We've got a chain of family restaurants that wants a self-driving robot to run food to tables and bring dirty dishes back, because they can't hire enough runners. Staff load it, tell it the table at the robot itself, and it goes. It should know by itself when the food has been taken. It carries two standard 16 inch round bar trays (420 mm over the rim) and a removable tub for dirties of at least 20 litres, 10 kg in each of the three. Glasses up to 180 mm tall must fit on the lower tray, and the upper tray's rim can't be higher than 1,150 mm.

The aisles go down to 600 mm and it must turn on the spot in them. Walking pace is 1.2 m/s. It meets 1:12 ramps and 6 mm door sills. If the power is cut it must stop within 0.8 m on the level with everything loaded, and stay put on the ramp. There has to be an emergency stop that doesn't depend on software. A shift is 10 hours on one charge. People will lean on it, so count on 150 N on the top rim, and a full top tray shouldn't make its front edge sink more than 4 mm. Expect soup, mop water and grease. Two people must be able to lift it, so 45 kg at most, and a technician should get the battery out with hand tools while it stands on its wheels.

We'll build 2,000 a year. Parts and assembly should land near $3,500. We're a robot assembly shop: nobody here welds, and I won't pay for press tools for metal parts.

The designer's answer:

**Turning in the aisle, and keeping grip**

The aisle settles the base. A 420 mm tray needs a body of about 440 mm, and in 600 mm that only turns if it turns about its own middle. With the drive wheels at the back, 140 mm behind the centre, the front edge would sweep 219 + 140 = 359 mm, a circle of 718 mm. So I put two drive wheels on the centre line with castors fore and aft, and keep the body round.

That gives six wheels, and a rigid frame won't do. With the front castors on a 6 mm sill, the middle of the frame rises 3.4 mm and the drive wheels hang. Sprung drive wheels are the usual cure, but the load grows by two thirds between empty and full. Springs set for 140 N a wheel at full load would leave only about 150 N of 430 on all four castors when empty. I choose a rocker on each side, carrying one drive wheel and one front castor, with the rear castors' plates screwed to the frame. Its arms are 58 mm to the wheel and, as the castor trails by 17, 66 mm to its contact, so the drive wheels keep about 40% of the weight at any load.

I aimed at 34 kg empty, but with ballast and a battery that allows for ageing my sum of pieces is nearer 44, so I size for 74 kg full. That puts about 251 N on the front castors, 286 N on the drive wheels and 189 N on the rear ones.

The drive is a pair of 6.5 inch hub motors, 7 N m rated each: 2 × 7 / 0.086 = 163 N. The ramp takes 60 N and a start at 0.6 m/s² another 44 N. At a 7 mm sill a 63 mm castor asks at most 0.81 × 251 = 203 N; with the load shifting between wheels I estimate 168 N. Gearmotors and belts would cost more and fill the space between the wheels, where I want the battery.

Spring-applied brakes of 3.3 N m on each hub give 77 N without current. From 1.2 m/s that is 1.2² × 74 / (2 × 77) = 0.69 m, less whatever rolling drag saves, and it holds the 60 N of the ramp. With 3 N m it would be 0.76 m, which leaves only 4 cm for the brakes to fall in.

Each rocker is laser cut and bent from one 4.76 mm plate of S355, since we don't weld. It turns on a stainless sleeve in two plastic bushes, in an aluminium block. The block stands on dowels, which set the wheel's track. Rubber bumpers stop the rocker at 3.7 degrees nose up and 4.2 nose down; a 7 mm sill uses all of the latter.

**Holding two trays over an open tub**

The tub has to come out forwards and both trays must be easy to reach, so posts at the front are out. A single column at the back would need depth that the tub already takes: between the tub's well and the shell there are about 15 mm. Two flat pillars behind the axle fit that crescent. Each has a hollow 6063 extrusion, 85 mm wide and about 10 thick, with a dowel and two M5 screws at each end.

Carrying the pillars on up would box in the middle tray. Instead two cranked bars rise from the back of the middle shelf and carry the top shelf as a cantilever, with the screen on their backs for the staff who load it. From the lower tray's floor to the top shelf there are 209 mm. Lifting the tray out of its dish takes 13 of them.

The bars are 25.4 × 12.7 mm. Stiffness picks the material. A full tray puts about 10 N m on each bar over some 250 mm: 10,000 × 250 / (210,000 × 3,950) = 0.003 rad, or 1.3 mm at the front edge. In aluminium that would be nearly 4 mm before anything else gives, so they are steel, hot bent and nickel plated. A 150 N hand on the rim is worst for strength some 55 degrees round from the front. The near bar then carries 150 × 235 / 127 = 278 N at a lever of 361 mm to the knee, and with a full tray I estimate about 210 MPa at its screw holes. S235 would have little in hand, so the bars are S355: 355 / 210 = 1.7. Bent cold, that steel wants some 2.5 × 12.7 = 32 mm inside each bend, and under the top shelf there is room for 13. So they are bent hot, in the normalised grade, which keeps its yield.

**Knowing that the food is gone, and keeping soup out**

Each tray lies in a dish on an aluminium cross, carried by one 30 kg load cell, with a set screw 0.5 mm clear as an overload stop. A camera could judge the plates, but weight is surer and cheaper. Both shelves share tray, dish, cross and cell, so one set of tools makes 4,000 a year.

The dish floats, so it can't be sealed. Its brim hangs over an upstand on the shelf's ring with 1.2 to 1.5 mm between them, and spills run down the outside. A liner under the tub catches the rest, with foam tape against the sills.

**Frame, shells and their processes**

Three decks make the base: a 3 mm steel chassis, a 3 mm aluminium deck for the electronics and a 4.76 mm upper deck. Blocks and spacers hold them apart. The decks are laser cut, with bends where a step or panel is needed, so no press tools. Metal carries the load down to the wheels, except at the pivots' plastic bushes. Two steel blocks of 70 × 114 × 40 mm, sawn from flat bar, hang under the chassis between the wheels: 5 kg of ballast. Their countersunk screws lie flush under the battery.

At 2,000 a year the covers earn their moulds: PC-ABS, walls of 2.5 to 3.5 mm, mostly 0.6 degrees of draft. Tub and trays are polypropylene. Ribs behind the seams keep the edges flush. The side shells are fixed at the upper deck only; over 480 mm and 30 degrees plastic outgrows aluminium by about 0.75 mm, and their upper lugs float 1.5 mm each way.

**Sensing, power and stops**

A lidar looks through a slot in the skirt over 232 degrees. Three depth cameras look forward, down and up, for what lies above or below its plane.

The battery is 25.4 V and 35 Ah, 889 Wh, flat on the chassis. Its 70 cells, type 18650 of 3.5 Ah, stand in 8 × 9 places and take 149 × 167 mm of its 160 × 184. The emergency stop has two contacts. One drops the drive relay; the other takes away the driver's enable signal and the brakes' current. No software is involved.

Leads run down both pillars beside the cores, entering from the side with their plugs on. Those of the screen and the top scale lie in grooves in the bars' backs. Motor and brake leads have slack for the rockers.

**Building it and getting back in**

Chassis first, with its ballast, then the rockers, which are built on the bench and set down on their dowels. Then come the electronics deck, the upper deck with its pillars, the liner, the middle shelf, shells and top shelf; battery and skirt close it. For service, two screws in the lidar slot free the front skirt and two more the strap, and the battery slides out by its handle.

**Check against the brief**

- Trays: 420 mm over the rim, with 1 mm of play round a 380 mm foot. Met for the tray drawn; other makes are to be measured.
- Tub: about 24 litres to the brim, 20 to the hand slots. Met.
- Glasses: 196 mm free under the top shelf with the tray lifted. Met, except in a strip of about 25 mm at the tray's rear edge, where the bars and the screen lean in over it and a 180 mm glass would touch them. Missed there. A higher shelf would tip sooner, so I ask the buyer: can tall glasses stay out of that strip?
- Top rim: 1,046 mm, of 1,150. Met.
- Turning: the screen's corners sweep about 530 mm of the aisle's 600. Met.
- Knowing that the food is gone: a load cell under each tray; to be tested.
- Self-driving, with the table set at the robot: lidar, cameras and touch screen are in the model; the software is still to be proved.
- Payload and 1.2 m/s: a castor bears 13 kg of its 50, a load cell about 11 of its 30, and 133 rpm at 7 N m takes 98 W of each motor's 200. Met by calculation; the speed on a low battery is to be tested.
- Ramp: 104 N for climbing and starting, of 163, so the thrust is met. I expect a wheel to lift at about 1.5 m/s², and the slope uses up 0.8 of that, so the controller keeps starts and stops there to 0.3. To be tested.
- Sills: to be tested. They need a grip of about 0.5, so a wet sill needs a run-up. A 7 mm sill takes 168 N, past the motors' rated 163 for a moment, which their peak of 18 N m each allows. At full speed and load I estimate the rocker's stress at up to a tenth past its yield, so sills are marked in the robot's map and the controller crosses them at 0.8 m/s or less. One missing from the map could still bend the rocker, so it needs a thicker plate or a steel of higher yield. That stays open.
- Power cut: 0.69 m, which leaves 0.09 s for the brakes to fall in and asks for a grip of 77 / 286 = 0.27. To be tested, also on a wet floor. On the ramp it holds by calculation, with 77 N against 60. Running down a ramp it takes much longer, so the controller keeps to 0.4 m/s there: 0.4² × 74 / (2 × 17) = 0.35 m. With only the trays loaded, the brakes slow it at 77 / 64 = 1.2 m/s². The rear castors lift at 9.81 × 58 / (h - 160), where h is the height of the centre of mass. Without ballast I estimate 580 mm, so they would lift at 1.36; the 5 kg bring it down to 540, so 1.5. Whether that quarter in hand covers the brakes' spread is to be tested.
- Emergency stop without software: met.
- Run time: 889 Wh at 70 W is 12.7 hours. Aged to 80% the battery still gives 711 Wh, or 10.2 hours; one of 28 Ah would do that only when new. Computer, sensors, screen and released brakes alone take about 49 of the 70 W, so the average has to be added up first. To be tested.
- Leaning hand: by calculation the bars hold, 1.7 times over; the whole shelf is to be tested. On the empty robot's front rim the hand turns the frame about the rockers' pivots with 150 × 0.153 = 23 N m, against about 34 × 9.81 × 0.058 = 19 from the frame without its rockers and wheels, if its mass lies over the axle, so the rear castors may lift. The bumpers then stop the frame, and over the front castors it is 13 N m against 53.
- Sag: I estimate 3.2 mm at the front edge, body lean included. To be tested.
- Spills: to be tested. The base stays open underneath, so it must be settled whether the boards need a splash guard, and whether the PC-ABS stands grease.
- Mass: 43.7 kg by the sum of pieces, so well over my own 34. That leaves 1.3 kg to the limit, and the leads, the boards' components and the rear sensors, which aren't in the sum, take at least part of it: to be weighed.
- Battery: four screws, from the front. Met.
- No welding, and no press tools for metal parts. Met.
- Cost: not costed, so the $3,500 stays open until the parts are quoted. Hub motors, shared scale parts, laser-cut metal and bought castors serve it.

Two things I accept: the tub isn't weighed, and the lidar is blind to the rear, so the robot turns and drives forward. As it turns, though, the screen's corners swing unseen at a small child's head, so distance sensors at the rear must stop it. That need is missed. The sensors have to see the space beside the screen on both sides, from 860 to 990 mm up and out to 270 mm from the middle; how many that takes, where they sit and how they stop the wheels has to be worked out.

The model below has neither the rear sensors nor room for tall glasses in that strip; the sensors, the stronger rocker and the buyer's answer hold up its release.

design.py (build123d, millimetres) builds the pieces and their assembly, and ends with product, the parts list, where each made piece names the folder of its shop programs. Its other words: bodies: what moves as one, the first standing still; joins: how the copies of a body hold; joints: a tree, each at 0 in the pose drawn; holds_by: the pair that keeps a setting, or hand, or load; loose: taken away before the rest moves; stops: copies that meet at the end of a range; rolls: how it runs on the floor; cables: drawn only; order: each copy with the way it comes from, and how far; show: about six seconds of the product at work; along: threaded on before the wire is fixed; carries: the load of its use; yearly: how many are made in a year; spec: the ratings, loads, sizes and flows of such a product; drives: what moves each axis; tools: tool points with their payload. Part 1 of 4:

FILE: design.py
"""It drives toward -y; azimuths run from the front toward +x."""

import functools
import math

from build123d import *


# ---- Stock
STEEL_T, DECK_T, PLATE_T, THICK_T, STRAP_T, THIN_T, BOARD_T = 3.04, 3.04, 4.76, 6.35, 3.04, 1.52, 1.6
CLEAR = {3: 3.4, 4: 4.5, 5: 5.5, 6: 6.6, 8: 8.5}  # clearance holes by thread
CLINCH = {4: (5.4, 7.9, 2), 5: (6.4, 8.7, 2), 6: (8.7, 11, 4)}  # self-clinching nuts: shank, body, height
STANDOFF_HOLE, NYLON_WASHER, LARGE_WASHER = 4.2, (4.3, 9, 0.8), (8.4, 24, 2)
FLANGE_NUT, NUT_FLANGE = (13, 8, 8), (17.9, 1.2)  # DIN 6923: flats, height and thread; its flange
DOWEL_D, DOWEL_L, DOWEL_SLIP, LEAD_IN = 5, 16, 5.03, 0.5  # ISO 2338 m6 pins: pressed into one piece, and a slip fit in the other
DOWEL_FREE = 5.2  # the hole for the second pin of a pair
PITCH = {3: 0.5, 4: 0.7, 5: 0.8, 6: 1, 8: 1.25}
SUNK = 2.24  # ISO 10642 head over thread

# ---- Spacer M4 x 30
SPACER_M = 4  # thread, major diameter
SPACER_L = 30  # length
SPACER_AF = 7  # width across flats
SPACER_DEPTH = 10  # thread depth from each end; half of L where it runs right through

# ---- Spacer M3 x 10 with a stud
STUD_SPACER_M = 3  # both threads, major diameter
STUD_SPACER_PITCH = 0.5  # thread pitch
STUD_SPACER_L = 10  # length of the hexagon, the height that it gives
STUD_SPACER_STUD = 6  # stud length
STUD_SPACER_AF = 5.5  # width across flats
STUD_SPACER_DEPTH = 6  # female thread depth

# ---- Power button, 19 mm
POWER_SWITCH_BARREL = 19  # barrel thread, major diameter
POWER_SWITCH_HEAD = 22  # head diameter
POWER_SWITCH_HEAD_H = 2  # head height
POWER_SWITCH_BUTTON = 14.5  # button diameter
POWER_SWITCH_RAISE = 0.3  # how far the button stands above the head
POWER_SWITCH_TRAVEL = 2.5  # button travel
POWER_SWITCH_THREAD_L = 16  # threaded length behind the panel's front
POWER_SWITCH_DEPTH = 30  # depth behind the panel's front, without the tabs
POWER_SWITCH_TABS = [[-4.75, 0], [0, 0], [4.75, 0]]  # tabs' places, x and y
POWER_SWITCH_TAB_L = 7  # tab length
POWER_SWITCH_NUT = 22  # nut across flats
POWER_SWITCH_PANEL = 2  # panel thickness for which the nut is drawn
POWER_SWITCH_RING = []  # diameter of the light ring, on lit sizes

# ---- Emergency stop, 16 mm
ESTOP_D, ESTOP_HOLE = 16, 16.2  # threaded body, and the hole for it
ESTOP_COLLAR, ESTOP_COLLAR_H = 20, 5
ESTOP_HEAD, ESTOP_HEAD_H = 30, 14  # mushroom head
ESTOP_RISE, ESTOP_TRAVEL = 27, 4  # head's top above the panel, and its travel to the latch
ESTOP_NUT, ESTOP_NUT_H, ESTOP_THREAD_L, ESTOP_PANEL = 20, 4, 9.5, 2  # fixing ring, the thread that it runs on, and the panel for which it is drawn
ESTOP_DEEP, ESTOP_BLOCK, ESTOP_TAB = 28, (8.8, 17.8), (2.8, 0.5, 6)  # depth behind the panel's front, one of two contact blocks, and a tab

# ---- USB plugs
USB_A, USB_A_GRIP = (12, 4.5, 12), (16, 8, 28)  # width, height and length of the shell and of the grip
USB_C, USB_C_GRIP, USB_C_ELBOW = (8.25, 2.4, 6.65), (12, 6.4, 22), 9.5  # an angled grip stands USB_C_ELBOW off its socket

# ---- Charging socket, GX20
INLET_RING = 2  # pins on the circle
INLET_MID = 0  # pins in the middle, 0 or 1
INLET_PC = 11  # pins' circle
INLET_PIND = 2.5  # pin diameter
INLET_THREAD = 20  # thread, pitch 1 mm
INLET_FRONT = 13  # from the panel's back to the front end
INLET_FLANGE = 24  # flange diameter
INLET_FT = 2.5  # flange thickness
INLET_REAR = 20  # diameter behind the flange
INLET_BACK = 8.5  # from the panel's back to the insert's end
INLET_CUP = 5  # length of the solder cups
INLET_L = 26.5  # length overall
INLET_INSIDE = 17  # bore for the plug
INLET_NUT = 23  # nut across flats
INLET_NUTT = 2  # nut thickness

# ---- Speaker, 40 mm
SPEAKER_W = 40  # frame's width, both ways
SPEAKER_DEEP = 18  # depth behind the flange
SPEAKER_CUT = 37  # cut-out
SPEAKER_PITCH = 33  # between the screw holes, both ways
SPEAKER_HOLE = 3.2  # screw hole
SPEAKER_TRAY = 8  # basket depth
SPEAKER_MAG = 30  # magnet diameter
SPEAKER_MAG_T = 6  # magnet thickness
SPEAKER_MAG_ID = 14  # magnet's hole
SPEAKER_PLATE = 2  # thickness of each steel plate at the magnet
SPEAKER_FLANGE, SPEAKER_RING = 0.8, 1.2  # thickness of the flange, and of the card ring on it

# ---- Mouldings
WALL, THIN_WALL, BODY_WALL, SEAM_GAP = 3, 2.5, 3.5, 0.2
DRAFT = 0.6  # upright walls lean so that they leave the mould
LUG_W, LUG_T, LUG_TIP = 13, 3, 6.5
LUG_FLOAT, SPIGOT, SPIGOT_HOLE = 1.5, (8, 5.2), 8.6  # the side shells' upper lugs float up and down on spigots of the shelf ring
FINGER_T, FINGER_DEPTH, FINGER_LAP, FINGER_GAP = 1.4, 5, 8, 0.15  # ribs that reach past a seam and keep its edges flush
BOSS, SMALL_BOSS, LARGE_BOSS = (7, 2.8), (5.8, 2.3), (8.4, 3.4)  # outside and hole, for tapping screws of 3.5, 2.9 and 4.2
SPACER_BOSS, WELL_BOSS, HEAD_WELL = (8.4, 4.5), (12, 5.5), 8.6  # for M4, and for M4 with its head sunk

# ---- Heights of the frame
FLOOR_Z, CASTOR_H, BLOCK_L, UPPER_POST_L = 100, 80, 80, 90
WING_Z, REAR_POST_L = CASTOR_H, FLOOR_Z - CASTOR_H + BLOCK_L
FLOOR_TOP, WING_TOP = FLOOR_Z + STEEL_T, WING_Z + STEEL_T
DECK_Z = FLOOR_TOP + BLOCK_L
DECK_TOP = DECK_Z + DECK_T
UPPER_Z = DECK_TOP + UPPER_POST_L
UPPER_TOP = UPPER_Z + PLATE_T

# ---- Trays and scales
TOP_RIM, MID_RIM = 1046, 803
TRAY_R, TRAY_FOOT_R, TRAY_H = 210, 190, 23  # a 16 inch bar tray with its rolled rim
DISH_T, DISH_SCREW_R = 3, 100
SHOULDER_DROP, UPSTAND_H, BRIM_GAP, BRIM_T, BRIM_R = 16, 3, 1.5, 1.8, (206, 207.7)  # the dish's brim sheds spills over an upstand of the ring, which it doesn't touch
CROSS_R, CROSS_W, OVERLOAD_Y, OVERLOAD_L = 172, 36, -19, 18
CELL_L, CELL_W, CELL_H, CELL_RELIEF, CELL_SPAN, CELL_PITCH, CELL_GAP = 130, 30, 14.5, 0.9, 106, 15, 0.5
SCALE_H = TRAY_H + DISH_T + PLATE_T + CELL_H  # from the spider to the tray's rim
MID_TOP, TOP_TOP = MID_RIM - SCALE_H, TOP_RIM - SCALE_H
MID_Z, TOP_Z = MID_TOP - THICK_T, TOP_TOP - THICK_T

# ---- Skirt
BASE_R, HEM = 211.5, 22
SEAM_Z, SEAM_KNEE, SEAM_TAIL = 271, -20, (220, 205)  # the joint to the white body is level in front and falls away behind
DISC_X, DISC_R, DISC_Z, DISC_PROUD, BLEND_R = 216.5, 95, 82, 0.8, 175  # flat wheel covers, blended into the drum
SLOT_Z, SLOT_H, SLOT_TIP, SLOT_SWEEP, SLOT_LIP = 227, 33, -109, 26, 3  # a V-shaped pocket leaves the lidar 232 degrees
LIDAR_Y, LIDAR_D, LIDAR_PITCH = -138, 76, 40
DRIVER_WAY, DRIVER_HOLE = (111, 161), 8  # a long driver passes the chassis and the deck here
BROW_POST, BROW_W, BROW_T, BROW_PITCH = (55, -62), 25.4, 12.7, 14  # two screws in the lidar pocket hold the front skirt to these posts
FORK_X, FORK_TIP, FORK_PRONG = 118, -157, 8  # two forks of the front skirt take the edge of the chassis
FRONT_FINGERS, REAR_FINGERS, DISC_FINGER = (190, 258), (198, 250), 35  # heights, and the distance above and below the wheel cover's middle
PANEL_Y, PANEL_HALF, PANEL_Z, PANEL_FOOT = 186, 90, 135, 98  # the rear connector panel
POWER_X, SOCKET_X, FAN_X, FAN_PITCH, FAN_T, FAN_BORE = 20, 52, -36, 50, 15, 57
PANEL_SCREW_Z, REAR_WELL = 114, (82, 168)
RECESS_X, RECESS_W, RECESS_H = 36, 68, 56

# ---- White body
BODY_ROWS = [(212.5, 190), (211.5, 271), (209.5, 345), (207, 490), (208.3, 575), (212, 655), (217, 710), (219, 735), (215.5, 761), (208, 790), (204, 803)]
WELL_R, WELL_FLAT, EDGE_R = 188.5, 167.5, 12
SILL_Z, SILL_SLOPE = 378, 18.8  # the collar's top, where it crosses the axle
PILLAR_FRONT, PILLAR_REAR, FRONT_CORNER, REAR_CORNER = 61, 165, 70, 30
REAR_SILL = 400
SOFFIT_Z, SHELL_TOP, RING_GAP = 721.5, 777.2, 1.2
TONGUE_R, TONGUE_H, LEDGE_FALL = (205.2, 207), 4.3, 3  # it rises into the shelf ring, behind the gap, from a ledge that falls outward
SHELL_FINGERS, COLLAR_RIB = {"left": (235, 335), "right": (255, 355)}, (95.4, 15)  # heights on the rear seam; reach and height
SEAL_W, SEAL_SQUEEZE = 5, 1.3  # foam tape between the liner and the sills
COLLAR_SEAM, SHELF_SEAM = 87, 77
COLLAR_LUGS = [(169, -98), DRIVER_WAY]
SHELF_LUGS = [(79, -175), (192, -10), (98, 165)]
FRONT_LUG, REAR_LUG, COLLAR_BOSS = (64, -182), (28, 184), (62, -183)
ESTOP_Y, ESTOP_Z, ESTOP_SEAT_D = 214.8, 750, 23  # at the back of the middle shelf, under the screen
EYE_W, EYE_H, EYE_Z, EYE_Y, UP_EYE_Y, DOWN_EYE_Y = 62, 11, 756, -208, -186, -168  # camera slots
EYE_CHAMFER, PINHOLE_X, PINHOLE_D = 0.8, 39, 2.4
SCOOP_W, SCOOP_H, SCOOP_Z = 78, 28, 750
PANE_W, PANE_H, PANE_T = 70, 16, 1.5
BUTTON_AZIMUTH, BUTTON_L, BUTTON_H, BUTTON_Z, BUTTON_PROUD = 56, 127, 21, 750, 0.6
TOUCH_R, TOUCH_L, TOUCH_W, TOUCH_PITCH, KEY_BACK, KEY_FOAM = 205, 76, 16, 66, 1.4, (40, 10, 15)
UNDER_Z = 723.3
UNDER_TOP = UNDER_Z + WALL
UNDER_BOSSES = [(170, 20), (-170, 20), (58, -152), (-58, -152), (0, 152)]
SPEAKER_AT, SPEAKER_LIFT, STOP_AT = (120, -70), 8, (-56, 100)
RING_IN, RING_FOOT, RING_FLANGE = 203, 200, 185
MID_RING_TOP, MID_RING_R, MID_FLANGE_Z = MID_RIM - SHOULDER_DROP, (211.3, 209), 771.3
LINER_TOP, LINER_LIFT, LINER_SCREW = 425, 4, (80, 80)
SEAL_ENDS = (404, LINER_TOP)  # heights; the front tape ends where the sill turns up into the pillar
LINER_Z = UPPER_TOP + LINER_LIFT
COVER_TOP, COVER_SCREW_Z = 728, (450, 510)

# ---- Tub
TUB_R, TUB_FLAT, TUB_RIM, TUB_DRAFT, TUB_FOOT = 186, 165, 534, 0.7, 3
TUB_Z = LINER_Z + WALL
GRIP_L, GRIP_H, GRIP_DROP = 106, 21, 27

# ---- Top shelf, bars and screen
BOWL_R, BOWL_EDGE, TOP_RING_TOP, TOP_RING_R = 217, (32, 15), TOP_RIM - SHOULDER_DROP, 211.5
BOWL_SEAM, TOP_FLANGE_Z = 1009, 1012  # the shelf is parted at its widest line
BOWL_Z = TOP_Z - THIN_WALL
RING_SCREW_R = 192
BAR_W, BAR_T, BAR_X, BAR_Y, BAR_KINK_Z, BAR_LEAN, BAR_RETURN, BAR_HEEL = 25.4, 12.7, 63.5, 163, 974, 28, 45, 204
BAR_BEND, BAR_KNEE, BAR_EDGE, SCREEN_THREAD = 19, 40, 1, 7.5
GROOVE_X, GROOVE_W, GROOVE_DEPTH = 8, 4.2, 6.5  # a cable groove in the bars' backs
FILLER_T, FILLER_ENDS = 2, (52, 54)  # a rubber strip closes it, so far above and below the knee
BAR_TOE, BAR_SCREWS_TOP, BAR_SCREWS_MID = (80, 105), (94, 134), (120, 165)
HAT_HALF, HAT_TROUGH, HAT_WING, HAT_HOLE, HAT_Y = 98, 20, 5, 3.9, (-150, 146)  # the top spider's section
HAT_SCREW_X, HAT_SCREW_Y = 89, (-138, -45, 45, 134)
HAT_SCREWS = [(side * HAT_SCREW_X, y) for side in (-1, 1) for y in HAT_SCREW_Y]
RIB_T, RIB_H, BOW_RIB_Y = 1.7, 12, -158  # ribs in the top bowl
SCREEN_W, SCREEN_H, SCREEN_T, SCREEN_DOWN = 182, 130, 24, 66  # its middle lies SCREEN_DOWN along the bars from their kink
DISPLAY_PITCH, SCREEN_SCREW, SCREEN_CABLE = (58, 49), 44, (BAR_X - GROOVE_X, -4)
SCALE_AT, SCALE_BOARD, SCALE_PITCH, SCALE_LIFT = (0, 168), (64, 30), 56, 7
SHELF_BOARD_AT, SHELF_BOARD, SHELF_BOARD_PITCH = (0, -88), (104, 56), (96, 48)

# ---- Pillar cores
CORE_AZIMUTH, CORE_L, CORE_THREAD, COVER_THREAD = 128, MID_Z - UPPER_TOP, 18, 5.5
CORE_HALF = [(14, 192.4), (41, 187.9), (42.5, 198.2), (14, 202.3)]  # across, out
CORE_HOLLOW = [(6, 194.2), (14, 194.2), (30, 191.6), (30.6, 198), (14, 200.5), (6, 200.5)]
CORE_PORTS, CORE_PIN, CORE_PIN_OUT = [(-36.2, 193.9), (36.2, 193.9)], (0, 197.3), 4.5
LEAD_R, LEAD_AZIMUTH, LEAD_HOLE, LEAD_MOUTH = 197, 112, 14, 9  # leads lie beside the core, and go into a notch of the upper deck from the side

# ---- Running gear
WHEEL_D, WHEEL_W, WHEEL_X, HUB_D, AXLE_D, AXLE_FLATS = 172, 45, 184.5, 136, 16, 14  # 6.5 inch hub motor
AXLE_Z, AXLE_TIP, AXLE_PLAY, AXLE_NUT, BRAKE_D = WHEEL_D / 2, 119, 0.2, (24, 8), 87
FRONT_CASTOR, REAR_CASTOR = (51.5, -141), (54, 147.5)  # as far out as they swivel inside the skirt
CASTOR_D, CASTOR_W, CASTOR_PLATE, CASTOR_PITCH, CASTOR_TRAIL, CASTOR_T = 63, 20, 50, 38, 17, 2
# On each side a rocker carries the hub motor and the front castor. There are no springs: the six wheels share any load in fixed parts.
# The drive wheels carry about 40% of the weight. At the full 74 kg: front castors 251 N, drive wheels 286 N, rear castors 189 N.
# A 7 mm sill then takes 168 N of thrust and a grip of about 0.5; the motors give 163 N at their rated torque, and more for a moment.
# Loaded, a wheel lifts at 1.5 m/s2 fore and aft and at over 1.7 sideways; the controller keeps to 0.6, and to 0.3 on a ramp.
PIVOT_Y, PIVOT_Z, ROCK = -58, 160, (-3.7, 4.2)  # the castor rises 3.5 degrees at the foot of a 1:12 ramp, and the wheel 4.2 on a 7 mm sill
ROCKER_X, ROCKER_BEND, ROCKER_TAIL = 136, (-145, -70), (66, 81)  # its outer face, the ends of its bend, and the end and top of its tail
ROCKER_ARCH, ROCKER_CROWN, ROCKER_ROUND = (-28, 124), (-18, 178), 30  # rear end and height of the arch behind its bend, and of its top edge; their radius
BUMPERS, BUMPER_D, BUMPER_H = [(100, -135), (134, 60)], 15, 10  # over the castor's platform and over the tail
BLOCK_X, BLOCK_W, BLOCK_FOOT, BLOCK_HEAD, BLOCK_THREAD, BLOCK_PIN_OUT = 109, 38.1, 11, 12, 12, 3
BUSH_BORE, BUSH_D, BUSH_L, BUSH_FLANGE, BUSH_T = 16, 18, 12, 24, 1
SLEEVE_PLAY, END_PLAY, PILOT_D, PILOT_L, PILOT_PLAY = 0.04, 0.2, 12, 4.4, 0.04
CHASSIS_HALF, CHASSIS_WAIST, CHASSIS_R, AXLE_NOTCH, JOGGLE_Y, DECK_HALF, UPPER_R = 143, 128, 203, (94, 24), (95, 106.5), 152, 205
SIDE_POST, REAR_POST, POST_AF, POST_THREAD, POST_STUD = (120, 45), (118, 130), 10, 14, 12
BATTERY, BATTERY_Y, BATTERY_SOCKET, XT60_PITCH, XT60_DEPTH = (160, 184, 72), -12, (62, 50), 7.2, 8
HANDLE, HANDLE_Z = (96, 30, 12), 56
STRAP_W, STRAP_Z, STRAP_TOE, BATTERY_GUIDE, BATTERY_STOP_X = 30, 126, 120, (84.5, 56), 50
PAD, PAD_CORNER, PAD_T = (146, 26, 6), 5, 4  # foam, squeezed by a third to PAD_T
BALLAST, BALLAST_AT, BALLAST_SCREW, BALLAST_THREAD = (70, 114, 40), (41, 0), 40, 10  # one of two steel blocks under the chassis; the front light's lead runs between them
LIGHT_R, LIGHT_W, LIGHT_SPAN, LIGHT_SCREWS, LIGHT_DROP = 195, 16, 31, (-28, 0, 28), 8

# ---- Electronics
DRIVER, DRIVER_AT, DRIVER_PITCH = (150, 97, 31), (0, 0), (136, 60)
COMPUTER, COMPUTER_AT, COMPUTER_PITCH, COMPUTER_LIFT = (102, 102, 42), (-56, 118), (80, 80), 10
USB_PORTS = [(y, z) for y in (-30, -10) for z in (9, 21, 33)]  # in the computer's right face
DUCT_HALF, DUCT_WALL, DUCT_FRONT, DUCT_KNEE, DUCT_EAR, DUCT_MOUTH = 33, 2, 90, 150, (42, 135), (122, 56, 50)
POWER_BOARD, POWER_AT, POWER_PITCH, POWER_LIFT = (100, 110), (54, 116), (92, 102), 12
CAMERA, CAMERA_PITCH, CAMERA_TILT, CAMERA_KNEE, DOWN_CAMERA_Y = (80, 20, 20), 45, 12, -177.8, -165
UP_CAMERA_DEPTH, UP_CAMERA_SHIFT, CAMERA_SOCKET, PLUG_HOLE = 6.8, -3, 10, (44, -177)
STAND_W, STAND_HEEL, STAND_SCREW = 55, -168, (18, -177)
GROMMETS, GROMMET_HOLE, SMALL_GROMMET_HOLE = [(100, -20), (-100, -20), (62, -133), (128, 85)], 26, 12
LIGHT_PLUG, LIGHT_HOLES = 5, [(106, 72), (17, 150)]  # the plug's azimuth on its board, and the holes for the front and rear leads in the chassis
ANTENNA_AT = (100, -5)
PORT, DRIVER_PORTS, COMPUTER_PORTS = (12, 9, 6), {"drive": (61, 26), "can": (32, 36)}, {"power": (36, 39)}
POWER_PLUGS = {"battery": (30, -46), "drive": (7, -46), "can": (-22, -50), "charge": (44, 0), "button": (43, 13), "front light": (43, 24), "rear light": (43, 32), "fan": (43, 40),
               "shelf": (24, 49), "emergency stop": (5, 49), "left brake": (-11, 49), "right brake": (-22, 49), "computer": (-40, 41), "usb": (-44, -35)}
SHELF_PLUGS = {"harness": (30, 22), "top scale": (47, 9), "left speaker": (47, -6), "left key": (32, -22), "cell": (-31, 22), "stop": (-47, 9), "right speaker": (-47, -6), "right key": (-32, -22)}
SCALE_PLUGS = {"link": (16, 8), "cell": (-16, 8)}
TOUCH_PLUG = (20, 0)

LOW = (Align.CENTER, Align.CENTER, Align.MIN)
HIGH = (Align.CENTER, Align.CENTER, Align.MAX)


def sin(degrees):
    return math.sin(math.radians(degrees))


def cos(degrees):
    return math.cos(math.radians(degrees))


def tan(degrees):
    return math.tan(math.radians(degrees))


def polar(radius, azimuth):
    return (radius * sin(azimuth), -radius * cos(azimuth))


def pair(*points):
    """The points and their mirror images in x."""
    return [(side * p[0], *p[1:]) for p in points for side in (1, -1)]


def four(point):
    return pair(point, (point[0], -point[1]))


def grid(centre, pitch):
    return [(centre[0] + x, centre[1] + y) for x, y in four((pitch[0] / 2, pitch[1] / 2))]


def whole(half):
    """A symmetric outline from its +x half."""
    return [*half, *((-x, y) for x, y in reversed(half) if x)]


def block(x=(-400, 400), y=(-400, 400), z=(-100, 1200)):
    return Solid.make_box(x[1] - x[0], y[1] - y[0], z[1] - z[0], Plane((x[0], y[0], z[0])))


def drum(radius, z=(-100, 1200), at=(0, 0)):
    return Solid.make_cylinder(radius, z[1] - z[0], Plane((*at, z[0])))


def level(z):
    return Plane.XY.offset(z)


def facing(azimuth, radius, z=0):
    """An upright plane that looks outward."""
    return Plane((*polar(radius, azimuth), z), x_dir=(cos(azimuth), sin(azimuth), 0), z_dir=(*polar(1, azimuth), 0))


def turned(profile, rounds=()):
    """A solid of revolution about z, from (radius, z) corners and (corner number, radius) fillets."""
    with BuildPart() as part:
        with BuildSketch(Plane.XZ) as section:
            Polygon(*profile, align=None)
            for corner, radius in rounds:
                fillet(section.vertices().sort_by_distance((*profile[corner], 0))[0], radius)
        revolve(axis=Axis.Z)
    return part.part


def boss(plane, height, size=BOSS, sunk=1):
    """A screw boss that stands on the plane and is rooted below it, drafted outside and inside."""
    outer, hole, lean = size[0] / 2, size[1] / 2, (height + sunk) * tan(DRAFT)
    return plane.location * turned([(outer + lean, -sunk), (outer, height), (hole, height), (hole - lean, -sunk)])


def lug(hole, seat, up, way, skin, flat=4, bore=CLEAR[4]):
    """A screw lug that runs from its hole along way into the wall. It lies above (up = 1) or below its seat, which is flat as far as it bears."""
    with BuildPart() as part:
        for along in (-LUG_TIP, flat, 90):
            grow, under = (along - LUG_TIP) * tan(DRAFT), max(along - flat, 0) * tan(DRAFT)
            at = Vector(*hole, seat + up * (LUG_T + grow - under) / 2) + Vector(*way) * along
            with BuildSketch(Plane(at, x_dir=(0, 0, 1), z_dir=(*way, 0))):
                Rectangle(LUG_T + grow + under, LUG_W + 2 * grow)
        loft(ruled=True)
        add(skin, mode=Mode.INTERSECT)
        with Locations((*hole, seat)):
            Cylinder(bore / 2, 4 * LUG_T, mode=Mode.SUBTRACT)
    return part.part


def blade(tip, way, out, depth, length=70):
    """A rib from the middle of its tip along way, depth wide along out, and drafted all round."""
    with BuildPart() as part:
        with BuildSketch(Plane(tip, x_dir=out, z_dir=way)):
            Rectangle(depth, FINGER_T)
        extrude(amount=length, taper=-DRAFT)
    return part.part


def finger(seam, way, out, wall, beyond, room):
    """A rib behind the seam, a point on the inner face. It is rooted in the wall along way, and beyond the seam it stays in the room inside the next shell."""
    rib = blade(Vector(seam) - Vector(way) * FINGER_LAP, way, out, 2 * FINGER_DEPTH)
    return ((rib & wall) - beyond) + (rib & room)


def screw_well(seat, grow):
    """A sunk seat for an M4 head. The plane lies on the metal that takes the screw, and looks outward."""
    radius, floor = HEAD_WELL / 2 + grow, WALL - grow
    return seat.location * turned([(0, floor), (radius, floor), (radius + 40 * tan(1), floor + 40), (0, floor + 40)])


def countersink(plane, thread, depth=20):
    """A clearance hole with the seat of an ISO 10642 head, down from the plane."""
    head, bore = SUNK * thread / 2, CLEAR[thread] / 2
    return plane.location * turned([(0, 1), (head, 1), (head, 0), (bore, bore - head), (bore, -depth), (0, -depth)])


def tapped(plane, thread, depth):
    """A blind tapped hole down from the plane, with its core drilled three pitches further."""
    core, floor = (thread - PITCH[thread]) / 2, depth + 3 * PITCH[thread]
    return plane.location * turned([(0, 1), (thread / 2, 1), (thread / 2, -depth), (core, -depth), (core, -floor), (0, -floor)])


def reamed(plane, depth):
    """A dowel's blind hole down from the plane."""
    return plane.location * turned([(0, 1), (DOWEL_D / 2, 1), (DOWEL_D / 2, -depth - 1), (0, -depth - 1)])


def holes(points, diameter):
    """Round holes in the sketch that is open."""
    with Locations(*points):
        Circle(diameter / 2, mode=Mode.SUBTRACT)


def strip(corners, thick, radius):
    """The section of a bent sheet: its underside runs through the corners, and the metal lies to their left."""
    points = [Vector(c) for c in corners]
    lefts = [Vector(a.Y - b.Y, b.X - a.X).normalized() for a, b in zip(points, points[1:])]
    mitres = [lefts[0], *((a + b) / (1 + a.dot(b)) for a, b in zip(lefts, lefts[1:])), lefts[-1]]
    uppers = [p + m * thick for p, m in zip(points, mitres)]
    with BuildSketch() as section:
        Polygon(*points, *reversed(uppers), align=None)
        for k, (a, b) in enumerate(zip(lefts, lefts[1:]), 1):
            inner, outer = (uppers[k], points[k]) if a.cross(b).Z > 0 else (points[k], uppers[k])
            fillet(section.vertices().sort_by_distance(inner)[0], radius)
            fillet(section.vertices().sort_by_distance(outer)[0], radius + thick)
    return section.sketch


# ================================================================ Skirt

@functools.cache
def below_seam(lift):
    """All that lies under the joint between the dark skirt and the white body."""
    with BuildPart() as part:
        with BuildSketch(Plane.YZ):
            with BuildLine():
                knee, tail = (SEAM_KNEE, SEAM_Z + lift), (SEAM_TAIL[0], SEAM_TAIL[1] + lift)
                TangentArc(knee, tail, tangent=(1, 0))
                Polyline(tail, (tail[0], -50), (-250, -50), (-250, knee[1]), knee)
            make_face()
        extrude(amount=260, both=True)
    return part.part


def skirt_point(azimuth, z):
    """The drum, drawn out along x toward the rim of the wheel cover."""
    x, y = polar(BASE_R, azimuth)
    share = (max(BLEND_R**2 - y**2 - (z - DISC_Z) ** 2, 0) / (BLEND_R**2 - DISC_R**2)) ** 3
    return Vector(x + math.copysign((DISC_X + y * tan(DRAFT) - abs(x)) * share, x), y, z)


@functools.cache
def skirt_skin(inset, end):
    """The skirt's front (end = -1) or rear as a solid, inset from its outer face and not yet trimmed."""
    reach = 126 if end < 0 else 96
    with BuildPart() as part:
        for z in range(-8, 313, 20):
            points = []
            for azimuth in (a + 90 + 90 * end for a in range(-reach, reach + 1, 6)):
                along = (skirt_point(azimuth + 0.5, z) - skirt_point(azimuth - 0.5, z)).normalized()
                points.append(tuple(skirt_point(azimuth, z) + Vector(-along.Y, along.X) * inset)[:2])
            with BuildSketch(level(z)):
                with BuildLine():
                    Line(points[-1], points[0])
                    add(Edge.make_spline([Vector(p) for p in points], parameters=list(range(len(points)))))
                make_face()
        loft()
        if end < 0:
            add(between_discs(inset), mode=Mode.INTERSECT)
    return part.part


def between_discs(inset):
    with BuildPart() as part:
        with BuildSketch(level(-60)):
            Polygon(*whole([(DISC_X - inset + y * tan(DRAFT), y) for y in (-300, 300)]), align=None)
        extrude(amount=420)
    return part.part


def disc_bore(radius):
    return Solid.make_cylinder(radius, 520, Plane((-260, 0, DISC_Z), z_dir=(1, 0, 0)))


@functools.cache
def lidar_pocket(grow):
    """Two round-backed grooves that meet behind the lidar and open toward the front."""
    radius, run = SLOT_H / 2 + grow, 200
    side = Plane((0, SLOT_TIP, SLOT_Z), x_dir=(sin(SLOT_SWEEP), -cos(SLOT_SWEEP), 0), z_dir=(-cos(SLOT_SWEEP), -sin(SLOT_SWEEP), 0))
    with BuildPart() as part:
        with BuildSketch(side):
            with BuildLine():
                lip = (SLOT_H / 2 - radius * sin(1.2 * DRAFT), radius * cos(1.2 * DRAFT))
                mouth = (lip[0] + run, lip[1] + run * tan(1.2 * DRAFT))
                ThreePointArc(lip, (-grow, 0), (lip[0], -lip[1]))
                Polyline(lip, mouth, (mouth[0], -mouth[1]), (lip[0], -lip[1]))
            make_face()
        extrude(amount=300, both=True)
        split(bisect_by=Plane.YZ)
        mirror(about=Plane.YZ)
    return part.part


def lidar_notch():
    """The lidar stands up through the pocket's floor; the skirt slides past it."""
    with BuildPart() as part:
        with BuildSketch(Plane((0, LIDAR_Y, SLOT_Z - SLOT_H))):
            Circle(LIDAR_D / 2 + 1)
            Polygon(*whole([(LIDAR_D / 2 + 0.9, -1), (LIDAR_D / 2 + 4, 70)]), align=None)
        extrude(amount=1.5 * SLOT_H - 3)
    return part.part


PANEL_SCREWS = [(POWER_X, PANEL_SCREW_Z), (SOCKET_X, PANEL_SCREW_Z), *pair(REAR_WELL)]
BROW_SEATS = [Plane((x, y - BROW_T / 2, SLOT_Z), x_dir=(1, 0, 0), z_dir=(0, -1, 0)) for x, y in pair(BROW_POST)]
REAR_SEATS = [Plane((x, PANEL_Y, z), x_dir=(1, 0, 0), z_dir=(0, 1, 0)) for x, z in pair(REAR_WELL)]


def rear_recess(grow):
    with BuildPart() as part:
        with BuildSketch(Plane((RECESS_X, PANEL_Y + WALL - grow, PANEL_Z), x_dir=(1, 0, 0), z_dir=(0, 1, 0))):
            RectangleRounded(RECESS_W + 2 * grow, RECESS_H + 2 * grow, 8 + grow)
        extrude(amount=40, taper=-3)
    return part.part


def rear_openings():
    """A window for the power button and the charging socket, four screw holes, and the fan's vents."""
    with BuildPart() as part:
        with BuildSketch(Plane.XZ.offset(3 - PANEL_Y)):
            with Locations((RECESS_X, PANEL_Z + 5)):
                RectangleRounded(RECESS_W - 6, 39, 6)
            with Locations(*PANEL_SCREWS):
                Circle(CLEAR[4] / 2)
        extrude(amount=-8)
        with BuildSketch(Plane.XZ.offset(-PANEL_Y - 8)):
            for rise in range(-24, 25, 8):
                with Locations((FAN_X, PANEL_Z + rise)):
                    SlotOverall(2 * math.sqrt((FAN_BORE / 2 - 2) ** 2 - rise**2), 4)
        extrude(amount=-24, taper=-1)
    return part.part


def skirt_fingers(end, heights):
    """Ribs across the upright joint above each wheel cover, for the front (end = -1) or the rear half."""
    beyond = block(y=sorted((end * SEAM_GAP, -end * 400)))
    return [finger((side * (skirt_point(90, z).X - WALL), 0, z), (0, end, 0), (1, 0, 0), skirt_skin(WALL / 2, end), beyond, skirt_skin(WALL + FINGER_GAP, end)) for side in (1, -1) for z in heights]


def skirt_forks():
    """They slide onto the chassis, with a lead-in, and stop a kick against its edge."""
    low, high, edge = FLOOR_Z - FINGER_GAP, FLOOR_TOP + FINGER_GAP, CHASSIS_R + 0.3
    mouth = turned([(190, low - 3), (edge - 4.5, low - 0.1), (edge, low), (edge, high), (edge - 4.5, high + 0.1), (190, high + 3)])
    return [(blade((x, FORK_TIP, FLOOR_Z + STEEL_T / 2), (0, -1, 0), (0, 0, 1), STEEL_T + 2 * FORK_PRONG, 30) & skirt_skin(WALL / 2, -1)) - mouth for x in (FORK_X, -FORK_X)]


def make_skirt_front():
    with BuildPart() as skirt:
        add(skirt_skin(0, -1) & block(x=(0, 400)))
        add(lidar_pocket(0), mode=Mode.SUBTRACT)
        fillet(skirt.edges().sort_by_distance((*polar(BASE_R, 45), SLOT_Z))[:2], SLOT_LIP)
        mirror(about=Plane.YZ)
        add((disc_bore(DISC_R - 0.5) & between_discs(-DISC_PROUD)) - between_discs(WALL / 2))
        add([screw_well(seat, 0) for seat in BROW_SEATS], mode=Mode.SUBTRACT)
        add(skirt_skin(WALL, -1) - lidar_pocket(WALL) - [screw_well(seat, WALL) for seat in BROW_SEATS], mode=Mode.SUBTRACT)
        add(block(y=(-SEAM_GAP, 400)) - (disc_bore(DISC_R - 0.5) - between_discs(WALL)), mode=Mode.SUBTRACT)  # the joint to the rear half runs round the wheel covers
        add(below_seam(-SEAM_GAP) - block(z=(-100, HEM)), mode=Mode.INTERSECT)
        add(lidar_notch(), mode=Mode.SUBTRACT)
        with Locations(*BROW_SEATS):
            Cylinder(CLEAR[4] / 2, 4 * WALL, mode=Mode.SUBTRACT)
        add(skirt_forks() + skirt_fingers(-1, FRONT_FINGERS))
    return skirt.part


def make_skirt_rear():
    shroud = [(FAN_BORE / 2 + 0.5, 1), (FAN_BORE / 2 + 2, 1), (FAN_BORE / 2 + 2.3, 30), (FAN_BORE / 2 + 0.2, 30)]  # the fan draws through the vents alone
    with BuildPart() as skirt:
        add(skirt_skin(0, 1))
        add([rear_recess(0), *(screw_well(seat, 0) for seat in REAR_SEATS)], mode=Mode.SUBTRACT)
        add(skirt_skin(WALL, 1) - rear_recess(WALL) - [screw_well(seat, WALL) for seat in REAR_SEATS], mode=Mode.SUBTRACT)
        add(below_seam(-SEAM_GAP) & block(y=(SEAM_GAP, 400), z=(HEM, 400)), mode=Mode.INTERSECT)
        add([disc_bore(DISC_R), rear_openings()], mode=Mode.SUBTRACT)
        add(Location((FAN_X, PANEL_Y, PANEL_Z), (-90, 0, 0)) * turned(shroud) & skirt_skin(WALL / 2, 1))
        add(skirt_fingers(1, REAR_FINGERS))
        for x, rise in four((DISC_X - WALL, DISC_FINGER)):  # these lie behind the wheel covers
            rib = blade((x, math.sqrt(DISC_R**2 - rise**2) - FINGER_LAP, DISC_Z + rise), (0, 1, 0), (1, 0, 0), 2 * FINGER_DEPTH, 30)
            add(rib & skirt_skin(WALL / 2, 1) & between_discs(WALL + FINGER_GAP))
    return skirt.part


# ================================================================ White body

@functools.cache
def barrel(inset):
    """The waisted body of revolution that the white shells are cut from; its seam lies at -x."""
    with BuildPart() as part:
        with BuildSketch(Plane.XZ):
            with BuildLine():
                flank = Spline(*[(inset - r, z) for r, z in BODY_ROWS])
                Polyline(flank @ 1, (0, BODY_ROWS[-1][1]), (0, BODY_ROWS[0][1]), flank @ 0)
            make_face()
        revolve(axis=Axis.Z)
    return part.part


def sill(y):
    return SILL_Z + y * tan(SILL_SLOPE)


@functools.cache
def windows(grow):
    """The openings before and behind the pillars, for the +x side, drafted along x from the seam."""
    front = [(-260, sill(-260)), (PILLAR_FRONT, sill(PILLAR_FRONT)), (PILLAR_FRONT, SOFFIT_Z - 0.5), (-260, SOFFIT_Z + 3)]
    rear = [(260, REAR_SILL), (PILLAR_REAR, REAR_SILL), (PILLAR_REAR, SOFFIT_Z), (260, SOFFIT_Z + 1)]
    with BuildPart() as part:
        with BuildSketch(Plane.YZ.offset(-30)) as outline:
            for corners, radius in ((front, FRONT_CORNER), (rear, REAR_CORNER)):
                Polygon(*corners, align=None)
                fillet([outline.vertices().sort_by_distance((*c, 0))[0] for c in corners[1:3]], radius)
            if grow:
                offset(amount=grow, kind=Kind.INTERSECTION)
        extrude(amount=280, dir=(1, 0, 0))
        flanks = [[f for f in s.faces() if abs(f.normal_at().X) < 0.5] for s in part.solids()]
    return [s.draft(f, Plane.YZ.offset(COLLAR_SEAM), -DRAFT) for s, f in zip(part.solids(), flanks)]


@functools.cache
def body_skin(inset):
    """The +x half of the white body, solid, inset from its outer face."""
    with BuildPart() as part:
        add(barrel(inset) & block(x=(-15, 400)))
        add(windows(inset), mode=Mode.SUBTRACT)
        rims = [e for e in part.edges() if (e @ 0.5).X > 0 and math.hypot((e @ 0.5).X, (e @ 0.5).Y) > 200 - inset and 280 < (e @ 0.5).Z < 745]
        fillet(rims, EDGE_R - inset)
    return part.part


@functools.cache
def body_shell():
    (inner, outer), ledge, top = TONGUE_R, SHELL_TOP - THIN_WALL, SHELL_TOP + TONGUE_H
    root = outer + WALL
    tongue = [(inner, ledge), (root, ledge - (root - inner) * tan(LEDGE_FALL)), (root, top + 1), (inner + 0.2, top + 1)]
    crown = [(0, top), (outer - 0.2, top), (outer, SHELL_TOP), (outer + 50, SHELL_TOP - 50 * tan(LEDGE_FALL)), (outer + 50, 900), (0, 900)]
    with BuildPart() as shell:
        add(body_skin(0))
        add([body_skin(BODY_WALL), below_seam(SEAM_GAP)], mode=Mode.SUBTRACT)
        add(turned(tongue), rotation=(0, 0, 180))
        add(turned(crown), rotation=(0, 0, 180), mode=Mode.SUBTRACT)
        add(block(x=(-400, 0)), mode=Mode.SUBTRACT)
    return shell.part


def button_outline(grow, taper=1):
    """The side key's outline, of its true size at the shell's face."""
    with BuildPart() as part:
        with BuildSketch(facing(BUTTON_AZIMUTH, 190, BUTTON_Z)):
            SlotOverall(BUTTON_L + 2 * (grow + 25 * tan(taper)), BUTTON_H + 2 * (grow + 25 * tan(taper)))
        extrude(amount=40, taper=taper)
    return part.part


def side_limits(gap):
    """What lies beyond a side shell's seams."""
    return [block(x=(-400, gap)), block(x=(-400, COLLAR_SEAM + gap), y=(-400, 0), z=(-100, 550)), block(x=(-400, SHELF_SEAM + gap), z=(550, 1200))]


@functools.cache
def side_shell():
    """It is screwed fast to the upper deck only, so that its length and the pillar core's may differ by LUG_FLOAT."""
    with BuildPart() as shell:
        add(body_shell())
        add([drum(WELL_R), button_outline(0), *side_limits(SEAM_GAP)], mode=Mode.SUBTRACT)
        for hole in COLLAR_LUGS:
            add(lug(hole, UPPER_Z, -1, (1, 0), barrel(WALL / 2), 30))
        for hole in SHELF_LUGS:
            add(lug(hole, MID_TOP + LUG_FLOAT, 1, (1, 0), barrel(WALL / 2), bore=SPIGOT_HOLE))
    return shell.part


def shell_fingers(hand):
    """Ribs across the rear seam, drawn on the +x side."""
    inside = [(barrel(BODY_WALL) & block(z=(z - 1, z + 1))).bounding_box().max.Y for z in SHELL_FINGERS[hand]]
    return [finger((0, y, z), (1, 0, 0), (0, 1, 0), barrel(WALL / 2), block(x=(-400, SEAM_GAP)), barrel(BODY_WALL + FINGER_GAP)) for y, z in zip(inside, SHELL_FINGERS[hand])]


def make_side_shell_left():
    with BuildPart() as shell:
        add(side_shell())
        add(shell_fingers("left"))
    return shell.part


def make_side_shell_right():
    with BuildPart() as shell:
        add(side_shell())
        add(shell_fingers("right"))
        mirror(about=Plane.YZ, mode=Mode.REPLACE)
    return shell.part


def sill_plane(depth):
    """Parallel to the collar's top, at the upward camera."""
    top = Plane((0, UP_EYE_Y, sill(UP_EYE_Y) + COLLAR_SEAM * tan(DRAFT)), x_dir=(1, 0, 0), z_dir=(0, -sin(SILL_SLOPE), cos(SILL_SLOPE)))
    return top.offset(-depth)


def up_eye():
    with BuildPart() as part:
        with BuildSketch(Plane((0, UP_EYE_Y, sill(UP_EYE_Y) - 9))):
            SlotOverall(EYE_W, EYE_H)
        extrude(amount=18)
        with BuildSketch(sill_plane(EYE_CHAMFER + 0.5)):
            SlotOverall(EYE_W - 1, EYE_H - 0.4)
        extrude(amount=3, taper=-45)
        with Locations((PINHOLE_X, UP_EYE_Y, sill(UP_EYE_Y) - 1)):
            Cone(PINHOLE_D / 2 - 0.1, PINHOLE_D / 2 + 0.1, 4, align=LOW)
    return part.part


def pane_seat():
    """A flat land under the collar's top for the pane."""
    with BuildPart() as part:
        with BuildSketch(sill_plane(BODY_WALL + 0.8)):
            RectangleRounded(PANE_W + 2, PANE_H + 2, 3)
        extrude(amount=2, taper=-25)
    return part.part


COLLAR_JOINT = Plane((COLLAR_SEAM - SEAM_GAP, 0, SEAM_Z), z_dir=(-cos(DRAFT), 0, -sin(DRAFT)))


def collar_rib():
    """It runs from the boss past the seam, and the side shell closes against its end."""
    (x, y), (reach, height) = COLLAR_BOSS, COLLAR_RIB
    start = x + LARGE_BOSS[0] / 2 - 1
    rib = blade(((start + reach) / 2, y, UPPER_TOP + 0.5), (0, 0, 1), (1, 0, 0), reach - start, 40) & body_skin(BODY_WALL / 2)
    return rib - split(block(z=(UPPER_TOP + height, 400)), COLLAR_JOINT, Keep.BOTTOM, mode=Mode.PRIVATE)


def make_collar_front():
    with BuildPart() as collar:
        add(body_shell() & block(x=(0, 400), y=(-400, -WELL_FLAT), z=(0, 400)))
        split(bisect_by=COLLAR_JOINT)
        add(boss(Plane((*COLLAR_BOSS, sill(COLLAR_BOSS[1]) - WALL - 2), z_dir=(0, 0, -1)), sill(COLLAR_BOSS[1]) - WALL - 2 - UPPER_TOP, LARGE_BOSS, sunk=3.6))
        add(collar_rib())
        mirror(about=Plane.YZ)
        add(pane_seat())
        add(up_eye(), mode=Mode.SUBTRACT)
    return collar.part


def scoop(grow):
    """The recess that lets the front camera see the floor."""
    with BuildPart() as part:
        with BuildSketch(Plane((0, EYE_Y + grow, EYE_Z), x_dir=(1, 0, 0), z_dir=(0, -1, 0))):
            SlotOverall(EYE_W + 3 + 2 * grow, EYE_H + 1 + 2 * grow)
        with BuildSketch(Plane((0, EYE_Y - 12, SCOOP_Z), x_dir=(1, 0, 0), z_dir=(0, -1, 0))):
            SlotOverall(SCOOP_W + 2.6 * grow, SCOOP_H + 2.6 * grow)
        loft(ruled=True)
    return part.part


def front_eye():
    with BuildPart() as part:
        with BuildSketch(Plane((0, EYE_Y - 1, EYE_Z), x_dir=(1, 0, 0), z_dir=(0, 1, 0))):
            SlotOverall(EYE_W, EYE_H)
        extrude(amount=6)
    return part.part


def make_shelf_front():
    with BuildPart() as front:
        add(body_shell() & block(x=(0, 400), y=(-400, -150), z=(550, 900)))
        split(bisect_by=Plane((SHELF_SEAM - SEAM_GAP, -172, 0), z_dir=(-cos(DRAFT), sin(DRAFT), 0)))
        add(drum(WELL_R), mode=Mode.SUBTRACT)
        add(lug(FRONT_LUG, MID_TOP, 1, (0, -1), barrel(WALL / 2)))
        mirror(about=Plane.YZ)
        add(scoop(THIN_WALL) & barrel(WALL / 2))
        add([scoop(0), front_eye()], mode=Mode.SUBTRACT)
    return front.part


def bar_notch():
    return block(x=(BAR_X - BAR_W / 2 - 1, 100), y=(150, 250), z=(MID_TOP - 0.5, 900))


ESTOP_SEAT = Plane((0, ESTOP_Y, ESTOP_Z), x_dir=(1, 0, 0), z_dir=(0, 1, 0))


def estop_recess(grow):
    """A flat panel for the emergency stop."""
    radius = ESTOP_SEAT_D / 2 + grow
    return ESTOP_SEAT.location * turned([(0, -grow), (radius, -grow), (radius + 2, 10), (0, 10)])


def make_shelf_rear():
    with BuildPart() as rear:
        add(body_shell() & block(x=(0, 400), y=(150, 400), z=(550, 900)))
        split(bisect_by=Plane((SHELF_SEAM - SEAM_GAP, 172, 0), z_dir=(-cos(DRAFT), -sin(DRAFT), 0)))
        add([drum(WELL_R), bar_notch()], mode=Mode.SUBTRACT)
        add(lug(REAR_LUG, MID_TOP, 1, (0, 1), barrel(WALL / 2)))
        add(barrel(WALL / 2) & block(x=(0, 400), y=(150, 400)) & estop_recess(WALL))
        add(estop_recess(0), mode=Mode.SUBTRACT)
        mirror(about=Plane.YZ)
        with Locations(ESTOP_SEAT):
            Cylinder(ESTOP_HOLE / 2, 4 * WALL, mode=Mode.SUBTRACT)
    return rear.part


@functools.cache
def make_pillar_cover_left():
    with BuildPart() as cover:
        add(drum(WELL_R + THIN_WALL, (LINER_TOP + SEAM_GAP, COVER_TOP)) & block(x=(0, 400), y=(10, 178)))
        for z in COVER_SCREW_Z:
            with Locations(facing(CORE_AZIMUTH, WELL_R + 1, z)):
                Cone(5.2, 5, CORE_HALF[0][1] - WELL_R - 1, align=LOW)
        add([drum(WELL_R), *windows(BODY_WALL + SEAM_GAP)], mode=Mode.SUBTRACT)
        for z in COVER_SCREW_Z:
            add(countersink(facing(CORE_AZIMUTH + 180, -WELL_R, z), 3), mode=Mode.SUBTRACT)
    return cover.part


def make_pillar_cover_right():
    with BuildPart() as cover:
        add(mirror(make_pillar_cover_left(), about=Plane.YZ, mode=Mode.PRIVATE))
    return cover.part


def flat_cup(radius, flat, z, lean, corner):
    """A solid drum with a flat front, of this size at its top, that tapers down to a rounded foot."""
    shrink = (z[1] - z[0]) * tan(lean)
    with BuildPart() as part:
        with BuildSketch(Plane.YZ) as side:
            Polygon((shrink - flat, z[0] - 0.5), (250, z[0] - 0.5), (250, z[1] + 1), (-flat - tan(lean), z[1] + 1), align=None)
            fillet(side.vertices().sort_by_distance((-flat, z[0], 0))[0], corner)
        extrude(amount=250, both=True)
        add(turned([(0, z[0]), (radius - shrink, z[0]), (radius, z[1]), (0, z[1])], [(1, corner)]), rotation=(0, 0, -90), mode=Mode.INTERSECT)
    return part.part


def liner_form(grow, past=0):
    """The well: grow = 0 is its inner face."""
    more = grow + past * tan(DRAFT)
    return flat_cup(WELL_R + more, WELL_FLAT + more, (TUB_Z - grow * WALL / THIN_WALL, LINER_TOP + past), DRAFT, 8 + grow)


def make_well_liner():
    with BuildPart() as liner:
        add(liner_form(THIN_WALL))
        add([liner_form(0, 5), block(x=(-400, 0))], mode=Mode.SUBTRACT)
        add(windows(BODY_WALL + SEAM_GAP), mode=Mode.SUBTRACT)
        mirror(about=Plane.YZ)
        add(turned([(0, LINER_Z + 1), (0, UPPER_TOP), (3, UPPER_TOP), (3.2, LINER_Z + 1)]))
        for radius in (60, 150):  # ring ribs stand on the upper deck
            add(turned([(radius - 1.2, LINER_Z + 1), (radius - 1, UPPER_TOP), (radius + 1, UPPER_TOP), (radius + 1.2, LINER_Z + 1)]))
        for hole in four(LINER_SCREW):
            add(boss(Plane((*hole, LINER_Z), z_dir=(0, 0, -1)), LINER_LIFT, SPACER_BOSS))
            add(drum(CLEAR[4] / 2, at=hole), mode=Mode.SUBTRACT)
    return liner.part


def make_seal(window):
    """Tape round the liner's rim under the front (0) or rear sill, drawn before the shells squeeze it."""
    with BuildPart() as seal:
        add(liner_form(THIN_WALL + SEAL_W) & block(x=(0, 400), z=(0, SEAL_ENDS[window])))
        add(sorted(windows(BODY_WALL + SEAL_W - SEAL_SQUEEZE), key=lambda s: s.center().Y)[window], mode=Mode.INTERSECT)
        add([liner_form(THIN_WALL, 5), *windows(BODY_WALL - SEAL_SQUEEZE)], mode=Mode.SUBTRACT)
        mirror(about=Plane.YZ)
    return seal.part


def grips():
    with BuildPart() as part:
        with BuildSketch(Plane.YZ.offset(160)):
            with Locations((0, TUB_RIM - GRIP_DROP)):
                SlotOverall(GRIP_L, GRIP_H)
        extrude(amount=80, taper=-1)
        mirror(about=Plane.YZ)
    return part.part


def tub_form(inset, past=0):
    more = past * tan(TUB_DRAFT) - inset
    return flat_cup(TUB_R + more, TUB_FLAT + more, (TUB_Z + TUB_FOOT + inset, TUB_RIM + past), TUB_DRAFT, 14 - inset)

def make_tub():
    with BuildPart() as tub:
        add(tub_form(0))
        add([tub_form(WALL, 5), grips()], mode=Mode.SUBTRACT)
        add(turned([(0, TUB_Z + TUB_FOOT + 1), (0, TUB_Z), (3, TUB_Z), (3.2, TUB_Z + TUB_FOOT + 1)]))
        for radius in (60, 142):  # foot rings
            add(turned([(radius - 1.2, TUB_Z + TUB_FOOT + 1), (radius - 1, TUB_Z), (radius + 1, TUB_Z), (radius + 1.2, TUB_Z + TUB_FOOT + 1)]))
    return tub.part


def speaker_bosses(side):
    return [(side * SPEAKER_AT[0] + d, SPEAKER_AT[1] + d) for d in (-SPEAKER_PITCH / 2, SPEAKER_PITCH / 2)]


SCALE_SCREWS = [(SCALE_AT[0] + side * SCALE_PITCH / 2, SCALE_AT[1]) for side in (1, -1)]
SHELF_BOARD_SCREWS = grid(SHELF_BOARD_AT, SHELF_BOARD_PITCH)


def make_shelf_underside():
    with BuildPart() as panel:
        with Locations((0, 0, UNDER_Z)):
            Cone(WELL_R - 0.6, WELL_R - 0.4, WALL, align=LOW)
        for at in UNDER_BOSSES:
            add(boss(Plane((*at, UNDER_TOP)), MID_Z - UNDER_TOP))
        for at in SHELF_BOARD_SCREWS:
            add(boss(Plane((*at, UNDER_TOP)), SCALE_LIFT, SMALL_BOSS))
        for at in speaker_bosses(1) + speaker_bosses(-1):
            add(boss(Plane((*at, UNDER_TOP)), SPEAKER_LIFT, SMALL_BOSS))
        for at in pair(SPEAKER_AT):  # a wall meets the speaker's card ring and keeps its front from its back
            add(boss(Plane((*at, UNDER_TOP)), SPEAKER_LIFT - SPEAKER_RING, (SPEAKER_W - 1.4, SPEAKER_CUT - 1.6)))
        with BuildSketch(level(UNDER_Z)):  # shallow recess round the downward camera
            with Locations((0, DOWN_EYE_Y)):
                Trapezoid(EYE_W + 8, 26, 80, rotation=180)
        extrude(amount=1, taper=30, mode=Mode.SUBTRACT)
        with BuildSketch(level(UNDER_Z)):
            with Locations((0, DOWN_EYE_Y)):
                SlotOverall(EYE_W - 2, EYE_H)
            with Locations(STOP_AT):
                Circle(8.1)
            with Locations(*pair(SPEAKER_AT)):  # sound holes
                Circle(1.5)
                for ring in (1, 2, 3):
                    with PolarLocations(5 * ring, 6 * ring):
                        Circle(1.5)
        extrude(amount=WALL, mode=Mode.SUBTRACT)
    return panel.part


def ring_profile(foot, top, flange_z):
    """A shelf's rim: a coned outer wall, a shoulder that falls outward from an upstand, and an inner wall down to a flange."""
    (foot_r, foot_z), (top_r, top_z) = foot, top
    crown, crest = top_r + (foot_r - top_r) * THIN_WALL / (top_z - foot_z), top_z + UPSTAND_H
    return [(foot_r - 0.03, foot_z + 1.6), (top_r, top_z - 0.3), (RING_IN + 1.8, top_z), (RING_IN + 1.6, crest), (RING_IN + 0.1, crest), (RING_IN, top_z), (RING_FOOT, flange_z + THIN_WALL),
            (RING_FLANGE, flange_z + THIN_WALL), (RING_FLANGE + 0.1, flange_z), (RING_FOOT + 1.6, flange_z), (RING_IN + 1.6, top_z - THIN_WALL), (crown - THIN_WALL, top_z - THIN_WALL),
            (foot_r - THIN_WALL, foot_z), (foot_r, foot_z)]


MID_RING = ring_profile((MID_RING_R[0], SHELL_TOP + RING_GAP), (MID_RING_R[1], MID_RING_TOP), MID_FLANGE_Z)
TOP_RING = ring_profile((BOWL_R, BOWL_SEAM + SEAM_GAP), (TOP_RING_R, TOP_RING_TOP), TOP_FLANGE_Z)
RING_SCREWS = [polar(RING_SCREW_R, azimuth) for azimuth in range(0, 360, 60)]


def make_shelf_ring():
    with BuildPart() as ring:
        add(turned(MID_RING, [(1, 2.5)]))
        for hole in pair(*SHELF_LUGS):  # spigots that stand on the spider and locate the side shells' lugs; the heads lie sunk, clear of the dish
            foot = Plane((*hole, MID_FLANGE_Z), z_dir=(0, 0, -1))
            add([boss(foot, MID_FLANGE_Z - MID_TOP, SPIGOT), boss(foot, MID_FLANGE_Z - MID_TOP - LUG_T - 2 * LUG_FLOAT, WELL_BOSS)])
            add(drum(HEAD_WELL / 2, (MID_FLANGE_Z, MID_RING_TOP), hole), mode=Mode.SUBTRACT)
    return ring.part


def make_side_button():
    """A dark touch key, glued into the shelf's rim from inside."""
    with BuildPart() as button:
        add(barrel(-BUTTON_PROUD) & button_outline(-SEAM_GAP))
        add(barrel(BODY_WALL) & button_outline(2))
        add([barrel(BODY_WALL + 1.6), barrel(KEY_BACK) & button_outline(-2)], mode=Mode.SUBTRACT)
        for across in (-TOUCH_PITCH / 2, TOUCH_PITCH / 2):
            seat = facing(BUTTON_AZIMUTH, TOUCH_R, BUTTON_Z)
            add(boss(Plane(seat.from_local_coords((across, 0, 8.6)), z_dir=-seat.z_dir), 8.6, SMALL_BOSS, sunk=2) & barrel(0.6))
    return button.part


# ================================================================ Top shelf, trays and screen

def bowl_form(inset, past=0):
    """A flat floor whose edge sweeps up in a quarter of an ellipse."""
    wide, high = BOWL_EDGE
    with BuildPart() as part:
        with BuildSketch(Plane.XZ):
            with BuildLine():
                edge = EllipticalCenterArc((BOWL_R - 0.1 - wide, BOWL_Z + high), wide - inset, high - inset, start_angle=-90, arc_size=89)
                Polyline(edge @ 1, (BOWL_R - inset + past * tan(1.3), BOWL_SEAM + past), (0, BOWL_SEAM + past), (0, BOWL_Z + inset), edge @ 0)
            make_face()
        revolve(axis=Axis.Z)
    return part.part


def bar_slots():
    with BuildPart() as part:
        with BuildSketch(level(BOWL_Z - 1)):
            with Locations(*pair((BAR_X, BAR_TOE[0] - 3))):
                RectangleRounded(BAR_W + 2, BAR_Y + BAR_T / 2 - BAR_TOE[0] + 7, 1, align=(Align.CENTER, Align.MIN))
        extrude(amount=THIN_WALL + 2)
    return part.part


def bowl_ribs():
    """They lead a hand's weight from the rim to the bosses under the top spider."""
    runs = [((0, BOW_RIB_Y), (0, -BOWL_R)), ((-HAT_SCREW_X, BOW_RIB_Y), (HAT_SCREW_X, BOW_RIB_Y))]
    runs += [((x, -BOWL_R), (x, BOWL_R)) for x in (HAT_SCREW_X, -HAT_SCREW_X)] + [((x, y), (math.copysign(BOWL_R, x), y)) for x, y in HAT_SCREWS]
    with BuildPart() as ribs:
        for (x0, y0), (x1, y1) in runs:
            with BuildSketch(level(TOP_Z - 1)), Locations(((x0 + x1) / 2, (y0 + y1) / 2)):
                Rectangle(abs(x1 - x0) + RIB_T, abs(y1 - y0) + RIB_T)
            extrude(amount=RIB_H + 1, taper=DRAFT)
        add(bowl_form(THIN_WALL / 2), mode=Mode.INTERSECT)
        add([drum(BOSS[0] / 2 - 1, at=at) for at in HAT_SCREWS + RING_SCREWS], mode=Mode.SUBTRACT)
    return ribs.part


def make_top_bowl():
    with BuildPart() as bowl:
        add(bowl_form(0))
        add([bowl_form(THIN_WALL, 2), bar_slots()], mode=Mode.SUBTRACT)
        add(bowl_ribs())
        for at in HAT_SCREWS:
            add(boss(Plane((*at, TOP_Z)), BAR_T))
        for at in RING_SCREWS:
            add(boss(Plane((*at, TOP_Z)), TOP_FLANGE_Z - TOP_Z))
        for at in SCALE_SCREWS:
            add(boss(Plane((*at, TOP_Z)), SCALE_LIFT, SMALL_BOSS))
    return bowl.part


def make_top_ring():
    with BuildPart() as ring:
        add(turned(TOP_RING, [(1, 2.5)]))
        for at in RING_SCREWS:
            add(drum(1.9, at=at), mode=Mode.SUBTRACT)
    return ring.part
